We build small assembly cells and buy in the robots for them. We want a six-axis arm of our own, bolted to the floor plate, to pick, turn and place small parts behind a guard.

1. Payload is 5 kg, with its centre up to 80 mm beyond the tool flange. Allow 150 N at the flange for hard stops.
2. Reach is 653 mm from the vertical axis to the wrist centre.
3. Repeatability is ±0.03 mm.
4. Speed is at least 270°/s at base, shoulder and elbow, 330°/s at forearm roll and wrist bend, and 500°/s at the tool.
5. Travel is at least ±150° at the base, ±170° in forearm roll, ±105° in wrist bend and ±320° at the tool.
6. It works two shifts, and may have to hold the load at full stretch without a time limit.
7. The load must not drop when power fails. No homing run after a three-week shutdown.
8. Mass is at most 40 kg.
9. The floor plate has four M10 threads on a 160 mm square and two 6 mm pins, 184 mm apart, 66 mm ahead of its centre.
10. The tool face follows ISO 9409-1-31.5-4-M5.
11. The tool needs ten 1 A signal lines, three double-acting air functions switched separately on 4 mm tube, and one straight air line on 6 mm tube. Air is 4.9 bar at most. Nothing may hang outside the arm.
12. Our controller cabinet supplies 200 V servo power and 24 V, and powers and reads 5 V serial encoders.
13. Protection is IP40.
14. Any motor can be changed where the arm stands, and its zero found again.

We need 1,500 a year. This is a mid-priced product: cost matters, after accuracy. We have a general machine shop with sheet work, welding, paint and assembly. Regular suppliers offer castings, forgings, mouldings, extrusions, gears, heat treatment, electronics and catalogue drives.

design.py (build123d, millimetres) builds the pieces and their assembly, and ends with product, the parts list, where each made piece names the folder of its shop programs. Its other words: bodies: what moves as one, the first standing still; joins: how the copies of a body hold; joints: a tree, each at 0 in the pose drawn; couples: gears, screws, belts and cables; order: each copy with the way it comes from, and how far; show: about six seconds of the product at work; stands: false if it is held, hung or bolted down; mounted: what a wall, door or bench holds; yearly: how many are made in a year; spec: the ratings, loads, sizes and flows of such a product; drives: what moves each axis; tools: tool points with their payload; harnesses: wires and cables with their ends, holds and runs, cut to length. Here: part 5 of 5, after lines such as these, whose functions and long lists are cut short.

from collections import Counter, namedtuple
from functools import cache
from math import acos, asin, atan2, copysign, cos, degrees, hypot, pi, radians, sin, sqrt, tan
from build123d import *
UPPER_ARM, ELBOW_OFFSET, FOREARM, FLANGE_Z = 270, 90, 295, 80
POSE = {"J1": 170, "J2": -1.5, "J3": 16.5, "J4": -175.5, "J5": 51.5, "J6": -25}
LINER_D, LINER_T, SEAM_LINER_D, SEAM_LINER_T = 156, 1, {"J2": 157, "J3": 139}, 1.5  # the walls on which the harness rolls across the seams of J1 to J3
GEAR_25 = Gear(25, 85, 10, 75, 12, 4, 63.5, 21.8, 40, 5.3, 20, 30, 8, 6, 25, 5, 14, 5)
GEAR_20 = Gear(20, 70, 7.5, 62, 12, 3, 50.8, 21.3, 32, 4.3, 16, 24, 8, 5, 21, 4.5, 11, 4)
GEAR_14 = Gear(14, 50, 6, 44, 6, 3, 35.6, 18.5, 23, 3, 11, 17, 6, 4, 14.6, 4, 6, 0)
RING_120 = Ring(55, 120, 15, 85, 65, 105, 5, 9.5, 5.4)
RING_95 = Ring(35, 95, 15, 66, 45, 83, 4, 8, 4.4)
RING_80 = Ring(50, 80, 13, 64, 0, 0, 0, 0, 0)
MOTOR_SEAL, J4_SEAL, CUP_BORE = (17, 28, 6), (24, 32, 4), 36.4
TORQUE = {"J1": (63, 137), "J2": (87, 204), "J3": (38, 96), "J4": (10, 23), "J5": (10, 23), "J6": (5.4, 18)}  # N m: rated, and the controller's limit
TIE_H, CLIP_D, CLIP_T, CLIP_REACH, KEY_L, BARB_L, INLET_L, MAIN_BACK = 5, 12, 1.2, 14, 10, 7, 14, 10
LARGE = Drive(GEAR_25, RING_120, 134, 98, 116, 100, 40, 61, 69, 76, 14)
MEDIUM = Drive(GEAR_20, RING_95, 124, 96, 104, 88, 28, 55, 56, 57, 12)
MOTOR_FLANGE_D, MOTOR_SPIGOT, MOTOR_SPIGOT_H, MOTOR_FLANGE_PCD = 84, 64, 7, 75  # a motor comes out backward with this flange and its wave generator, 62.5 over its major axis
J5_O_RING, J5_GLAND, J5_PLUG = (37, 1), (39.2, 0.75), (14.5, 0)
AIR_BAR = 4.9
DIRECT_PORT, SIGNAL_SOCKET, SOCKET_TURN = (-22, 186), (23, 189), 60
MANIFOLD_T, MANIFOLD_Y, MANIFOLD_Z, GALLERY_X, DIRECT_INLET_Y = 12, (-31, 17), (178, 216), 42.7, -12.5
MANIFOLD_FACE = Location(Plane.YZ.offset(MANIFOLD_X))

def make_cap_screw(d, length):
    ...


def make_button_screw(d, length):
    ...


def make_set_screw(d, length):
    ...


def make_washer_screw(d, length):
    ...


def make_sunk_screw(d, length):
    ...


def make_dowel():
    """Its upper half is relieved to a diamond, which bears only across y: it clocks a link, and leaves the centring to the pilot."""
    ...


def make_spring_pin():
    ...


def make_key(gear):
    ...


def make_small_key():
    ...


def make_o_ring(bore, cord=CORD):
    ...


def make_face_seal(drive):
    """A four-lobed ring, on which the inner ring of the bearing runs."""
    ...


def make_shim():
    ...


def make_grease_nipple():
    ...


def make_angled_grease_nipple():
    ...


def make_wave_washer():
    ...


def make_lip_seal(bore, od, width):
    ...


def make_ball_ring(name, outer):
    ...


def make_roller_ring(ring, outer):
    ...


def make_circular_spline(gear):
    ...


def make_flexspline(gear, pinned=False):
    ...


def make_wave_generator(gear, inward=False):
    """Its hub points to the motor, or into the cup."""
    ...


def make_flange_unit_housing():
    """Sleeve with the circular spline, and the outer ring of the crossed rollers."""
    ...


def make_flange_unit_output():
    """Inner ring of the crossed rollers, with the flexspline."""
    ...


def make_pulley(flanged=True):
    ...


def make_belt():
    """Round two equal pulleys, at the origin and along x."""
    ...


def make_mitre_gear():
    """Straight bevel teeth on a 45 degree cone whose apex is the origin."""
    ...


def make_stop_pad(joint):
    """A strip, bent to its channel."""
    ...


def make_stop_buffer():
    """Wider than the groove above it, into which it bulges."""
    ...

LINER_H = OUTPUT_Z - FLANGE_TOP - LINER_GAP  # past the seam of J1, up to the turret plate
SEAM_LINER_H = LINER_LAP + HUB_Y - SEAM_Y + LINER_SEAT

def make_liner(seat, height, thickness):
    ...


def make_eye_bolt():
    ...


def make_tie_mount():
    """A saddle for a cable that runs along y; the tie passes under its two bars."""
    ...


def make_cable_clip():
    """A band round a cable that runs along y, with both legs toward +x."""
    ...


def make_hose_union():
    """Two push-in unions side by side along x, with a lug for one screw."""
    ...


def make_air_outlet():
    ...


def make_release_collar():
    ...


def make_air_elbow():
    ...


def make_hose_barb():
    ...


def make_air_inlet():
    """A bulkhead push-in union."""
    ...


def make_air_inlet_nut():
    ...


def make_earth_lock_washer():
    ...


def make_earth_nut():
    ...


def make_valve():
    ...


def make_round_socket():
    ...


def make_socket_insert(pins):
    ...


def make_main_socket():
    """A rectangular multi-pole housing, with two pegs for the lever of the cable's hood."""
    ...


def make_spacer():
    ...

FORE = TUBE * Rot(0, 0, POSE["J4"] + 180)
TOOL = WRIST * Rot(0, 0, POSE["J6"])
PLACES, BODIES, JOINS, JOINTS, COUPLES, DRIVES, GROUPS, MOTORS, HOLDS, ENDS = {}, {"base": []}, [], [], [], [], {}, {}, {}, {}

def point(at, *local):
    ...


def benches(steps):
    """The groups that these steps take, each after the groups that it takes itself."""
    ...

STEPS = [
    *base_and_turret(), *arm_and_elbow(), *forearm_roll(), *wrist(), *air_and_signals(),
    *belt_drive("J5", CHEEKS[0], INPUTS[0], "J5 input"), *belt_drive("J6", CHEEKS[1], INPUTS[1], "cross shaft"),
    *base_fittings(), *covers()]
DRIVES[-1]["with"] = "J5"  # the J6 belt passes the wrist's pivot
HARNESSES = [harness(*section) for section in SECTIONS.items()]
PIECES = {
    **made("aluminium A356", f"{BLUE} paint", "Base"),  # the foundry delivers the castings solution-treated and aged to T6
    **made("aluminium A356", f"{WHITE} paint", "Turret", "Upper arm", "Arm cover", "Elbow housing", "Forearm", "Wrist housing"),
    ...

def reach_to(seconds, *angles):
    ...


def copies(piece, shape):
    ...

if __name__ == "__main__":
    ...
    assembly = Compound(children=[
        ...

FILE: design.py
        *copies("J4 circular spline", make_circular_spline(GEAR_14)),  # J4 circular spline
        *copies("J4 flexspline", make_flexspline(GEAR_14)),  # J4 flexspline
        *copies("J4 wave generator", make_wave_generator(GEAR_14)),  # J4 wave generator
        *copies("J5 circular spline", make_circular_spline(GEAR_14)),  # J5 circular spline
        *copies("J5 flexspline", make_flexspline(GEAR_14, pinned=True)),  # J5 flexspline
        *copies("J5 wave generator", make_wave_generator(GEAR_14, inward=True)),  # J5 wave generator
        *copies("J6 reducer housing", make_flange_unit_housing()),  # J6 reducer housing
        *copies("J6 reducer output", make_flange_unit_output()),  # J6 reducer output
        *copies("J6 wave generator", make_wave_generator(GEAR_14)),  # J6 wave generator
        *copies("Roller bearing 120 outer ring", make_roller_ring(RING_120, outer=True)),  # Roller bearing 120 outer ring
        *copies("Roller bearing 120 inner ring", make_roller_ring(RING_120, outer=False)),  # Roller bearing 120 inner ring
        *copies("Roller bearing 95 outer ring", make_roller_ring(RING_95, outer=True)),  # Roller bearing 95 outer ring
        *copies("Roller bearing 95 inner ring", make_roller_ring(RING_95, outer=False)),  # Roller bearing 95 inner ring
        *copies("Roller bearing 80 outer ring", make_roller_ring(RING_80, outer=True)),  # Roller bearing 80 outer ring
        *copies("Roller bearing 80 inner ring", make_roller_ring(RING_80, outer=False)),  # Roller bearing 80 inner ring
        *copies("Bearing 6810 inner ring", make_ball_ring("6810", outer=False)),  # Bearing 6810 inner ring
        *copies("Bearing 6810 outer ring", make_ball_ring("6810", outer=True)),  # Bearing 6810 outer ring
        *copies("Bearing 6804 inner ring", make_ball_ring("6804", outer=False)),  # Bearing 6804 inner ring
        *copies("Bearing 6804 outer ring", make_ball_ring("6804", outer=True)),  # Bearing 6804 outer ring
        *copies("Bearing 686 inner ring", make_ball_ring("686", outer=False)),  # Bearing 686 inner ring
        *copies("Bearing 686 outer ring", make_ball_ring("686", outer=True)),  # Bearing 686 outer ring
        *copies("Bearing MR126 inner ring", make_ball_ring("MR126", outer=False)),  # Bearing MR126 inner ring
        *copies("Bearing MR126 outer ring", make_ball_ring("MR126", outer=True)),  # Bearing MR126 outer ring
        *copies("Bearing MR84 inner ring", make_ball_ring("MR84", outer=False)),  # Bearing MR84 inner ring
        *copies("Bearing MR84 outer ring", make_ball_ring("MR84", outer=True)),  # Bearing MR84 outer ring
        *copies("Pulley", make_pulley()),  # Pulley
        *copies("Plain pulley", make_pulley(flanged=False)),  # Plain pulley
        *copies("Belt", make_belt()),  # Belt
        *copies("Mitre gear", make_mitre_gear()),  # Mitre gear
        *copies("Motor seal", make_lip_seal(*MOTOR_SEAL)),  # Motor seal
        *copies("J4 seal", make_lip_seal(*J4_SEAL)),  # J4 seal
        *copies("O ring 85", make_o_ring(85)),  # O ring 85
        *copies("O ring 70", make_o_ring(70)),  # O ring 70
        *copies("O ring 64", make_o_ring(MOTOR_SPIGOT)),  # O ring 64
        *copies("O ring 50", make_o_ring(50)),  # O ring 50
        *copies("O ring 46", make_o_ring(46)),  # O ring 46
        *copies("O ring 37", make_o_ring(*J5_O_RING)),  # O ring 37
        *copies("Face seal 76", make_face_seal(LARGE)),  # Face seal 76
        *copies("Face seal 57", make_face_seal(MEDIUM)),  # Face seal 57
        *copies("Grease nipple", make_grease_nipple()),  # Grease nipple
        *copies("Angled grease nipple", make_angled_grease_nipple()),  # Angled grease nipple
        *copies("Wave washer", make_wave_washer()),  # Wave washer
        *copies("Key 5", make_key(GEAR_25)),  # Key 5
        *copies("Key 4", make_key(GEAR_20)),  # Key 4
        *copies("Key 2", make_small_key()),  # Key 2
        *copies("Dowel", make_dowel()),  # Dowel
        *copies("Spring pin", make_spring_pin()),  # Spring pin
        *copies("Shim", make_shim()),  # Shim
        *copies("Liner", make_liner(LINER_D, LINER_H, LINER_T)),  # Liner
        *copies("J2 liner", make_liner(SEAM_LINER_D["J2"], SEAM_LINER_H, SEAM_LINER_T)),  # J2 liner
        *copies("J3 liner", make_liner(SEAM_LINER_D["J3"], SEAM_LINER_H, SEAM_LINER_T)),  # J3 liner
        *copies("Stop buffer", make_stop_buffer()),  # Stop buffer
        *copies("J2 stop pad", make_stop_pad("J2")),  # J2 stop pad
        *copies("J3 stop pad", make_stop_pad("J3")),  # J3 stop pad
        *copies("Lifting eye", make_eye_bolt()),  # Lifting eye
        *copies("Tie mount", make_tie_mount()),  # Tie mount
        *copies("Cable clip", make_cable_clip()),  # Cable clip
        *copies("Hose union", make_hose_union()),  # Hose union
        *copies("Valve", make_valve()),  # Valve
        *copies("Air outlet", make_air_outlet()),  # Air outlet
        *copies("Air outlet collar", make_release_collar()),  # Air outlet collar
        *copies("Air elbow", make_air_elbow()),  # Air elbow
        *copies("Hose barb", make_hose_barb()),  # Hose barb
        *copies("Air inlet", make_air_inlet()),  # Air inlet
        *copies("Air inlet nut", make_air_inlet_nut()),  # Air inlet nut
        *copies("Signal socket", make_round_socket()),  # Signal socket
        *copies("Signal socket insert", make_socket_insert(10)),  # Signal socket insert
        *copies("User socket", make_round_socket()),  # User socket
        *copies("User socket insert", make_socket_insert(18)),  # User socket insert
        *copies("Main socket", make_main_socket()),  # Main socket
        *copies("Spacer", make_spacer()),  # Spacer
        *copies("Earth stud", make_button_screw(4, 10)),  # Earth stud
        *copies("Earth screw", make_button_screw(4, 8)),  # Earth screw
        *copies("Earth lock washer", make_earth_lock_washer()),  # Earth lock washer
        *copies("Earth nut", make_earth_nut()),  # Earth nut
        *copies("Screw M2x20", make_cap_screw(2, 20)),  # Screw M2x20
        *copies("Screw M2.5x5", make_cap_screw(2.5, 5)),  # Screw M2.5x5
        *copies("Screw M3x6", make_cap_screw(3, 6)),  # Screw M3x6
        *copies("Screw M3x10", make_cap_screw(3, 10)),  # Screw M3x10
        *copies("Screw M3x12", make_cap_screw(3, 12)),  # Screw M3x12
        *copies("Screw M3x14", make_cap_screw(3, 14)),  # Screw M3x14
        *copies("Screw M3x16", make_cap_screw(3, 16)),  # Screw M3x16
        *copies("Screw M4x8", make_cap_screw(4, 8)),  # Screw M4x8
        *copies("Screw M4x10", make_cap_screw(4, 10)),  # Screw M4x10
        *copies("Screw M4x12", make_cap_screw(4, 12)),  # Screw M4x12
        *copies("Screw M4x14", make_cap_screw(4, 14)),  # Screw M4x14
        *copies("Screw M4x16", make_cap_screw(4, 16)),  # Screw M4x16
        *copies("Screw M4x20", make_cap_screw(4, 20)),  # Screw M4x20
        *copies("Screw M4x45", make_cap_screw(4, 45)),  # Screw M4x45
        *copies("Screw M4x55", make_cap_screw(4, 55)),  # Screw M4x55
        *copies("Screw M5x12", make_cap_screw(5, 12)),  # Screw M5x12
        *copies("Screw M5x14", make_cap_screw(5, 14)),  # Screw M5x14
        *copies("Screw M5x20", make_cap_screw(5, 20)),  # Screw M5x20

        *copies("Screw M5x25", make_cap_screw(5, 25)),  # Screw M5x25
        *copies("Screw M5x45", make_cap_screw(5, 45)),  # Screw M5x45
        *copies("Screw M5x55", make_cap_screw(5, 55)),  # Screw M5x55
        *copies("Screw M6x14", make_cap_screw(6, 14)),  # Screw M6x14
        *copies("Bright screw M3x8", make_cap_screw(3, 8)),  # Bright screw M3x8
        *copies("Washer screw M4x30", make_washer_screw(4, 30)),  # Washer screw M4x30
        *copies("Washer screw M5x30", make_washer_screw(5, 30)),  # Washer screw M5x30
        *copies("Button screw M3x4", make_button_screw(3, 4)),  # Button screw M3x4
        *copies("Button screw M3x6", make_button_screw(3, 6)),  # Button screw M3x6
        *copies("Button screw M3x8", make_button_screw(3, 8)),  # Button screw M3x8
        *copies("Sunk screw M3x8", make_sunk_screw(3, 8)),  # Sunk screw M3x8
        *copies("Sunk screw M3x12", make_sunk_screw(3, 12)),  # Sunk screw M3x12
        *copies("Sunk screw M4x16", make_sunk_screw(4, 16)),  # Sunk screw M4x16
        *copies("Set screw M2.5x4", make_set_screw(2.5, 4)),  # Set screw M2.5x4
        *copies("Set screw M3x3", make_set_screw(3, 3)),  # Set screw M3x3
        *copies("Set screw M3x5", make_set_screw(3, 5)),  # Set screw M3x5
        *copies("Set screw M4x4", make_set_screw(4, 4)),  # Set screw M4x4
        *copies("Set screw M4x5", make_set_screw(4, 5)),  # Set screw M4x5
        *copies("Set screw M5x5", make_set_screw(5, 5)),  # Set screw M5x5
    ])

product = {
    "name": "Six-axis industrial arm, 653 mm reach",
    "yearly": 1500,
    "pieces": PIECES,
    "bodies": BODIES,
    "joins": JOINS,
    "joints": JOINTS,
    "couples": COUPLES,
    "drives": DRIVES,
    "tools": [{"on": "Tool flange-1", "at": point(TOOL, 0, 0, FLANGE_Z), "payload_kg": 5}],
    "harnesses": HARNESSES,
    "order": [entry for one in STEPS for entry in (*benches([one]), one)],
    "stands": False,
    "mounted": ["Base-1"],
    "show": [
        reach_to(1.4, 60, 20, 85, 0, -75, 0),
        reach_to(0.6, 60, 45, 95, 0, -40, 0),
        reach_to(0.6, 60, 20, 85, 0, -75, 0),
        reach_to(1.0, 0, 10, 70, 90, -60, 180),
        reach_to(0.9, -60, 30, 65, 0, -85, 340),
        reach_to(0.6, -60, 55, 70, 0, -55, 340),
        reach_to(1.6, *POSE.values())],
    "spec": {"grams": 35000, "volts": 200, "mates": [["Base-1", "holes 160"], ["Tool flange-1", "PCD 31.5"]],
             "ip": 40,
             "loads": [{"on": "Tool flange-1", "newtons": 150, "way": [0, 0, -1], "at": point(TOOL, 0, 0, FLANGE_Z)},  # 5 kg at 3 g
                       *[{"joint": joint, "newton_metres": peak} for joint, (_, peak) in TORQUE.items()],
                       {"in": "Manifold-1", "bar": AIR_BAR}],
             "flows": [{"of": "air", "bar": AIR_BAR, "in": point(FORE, GALLERY_X, DIRECT_INLET_Y, MANIFOLD_Z[0] - BARB_L + 1), "out": point(FORE * MANIFOLD_FACE * Pos(*DIRECT_PORT), 0, 18, 14), "bore": 2}]},
}
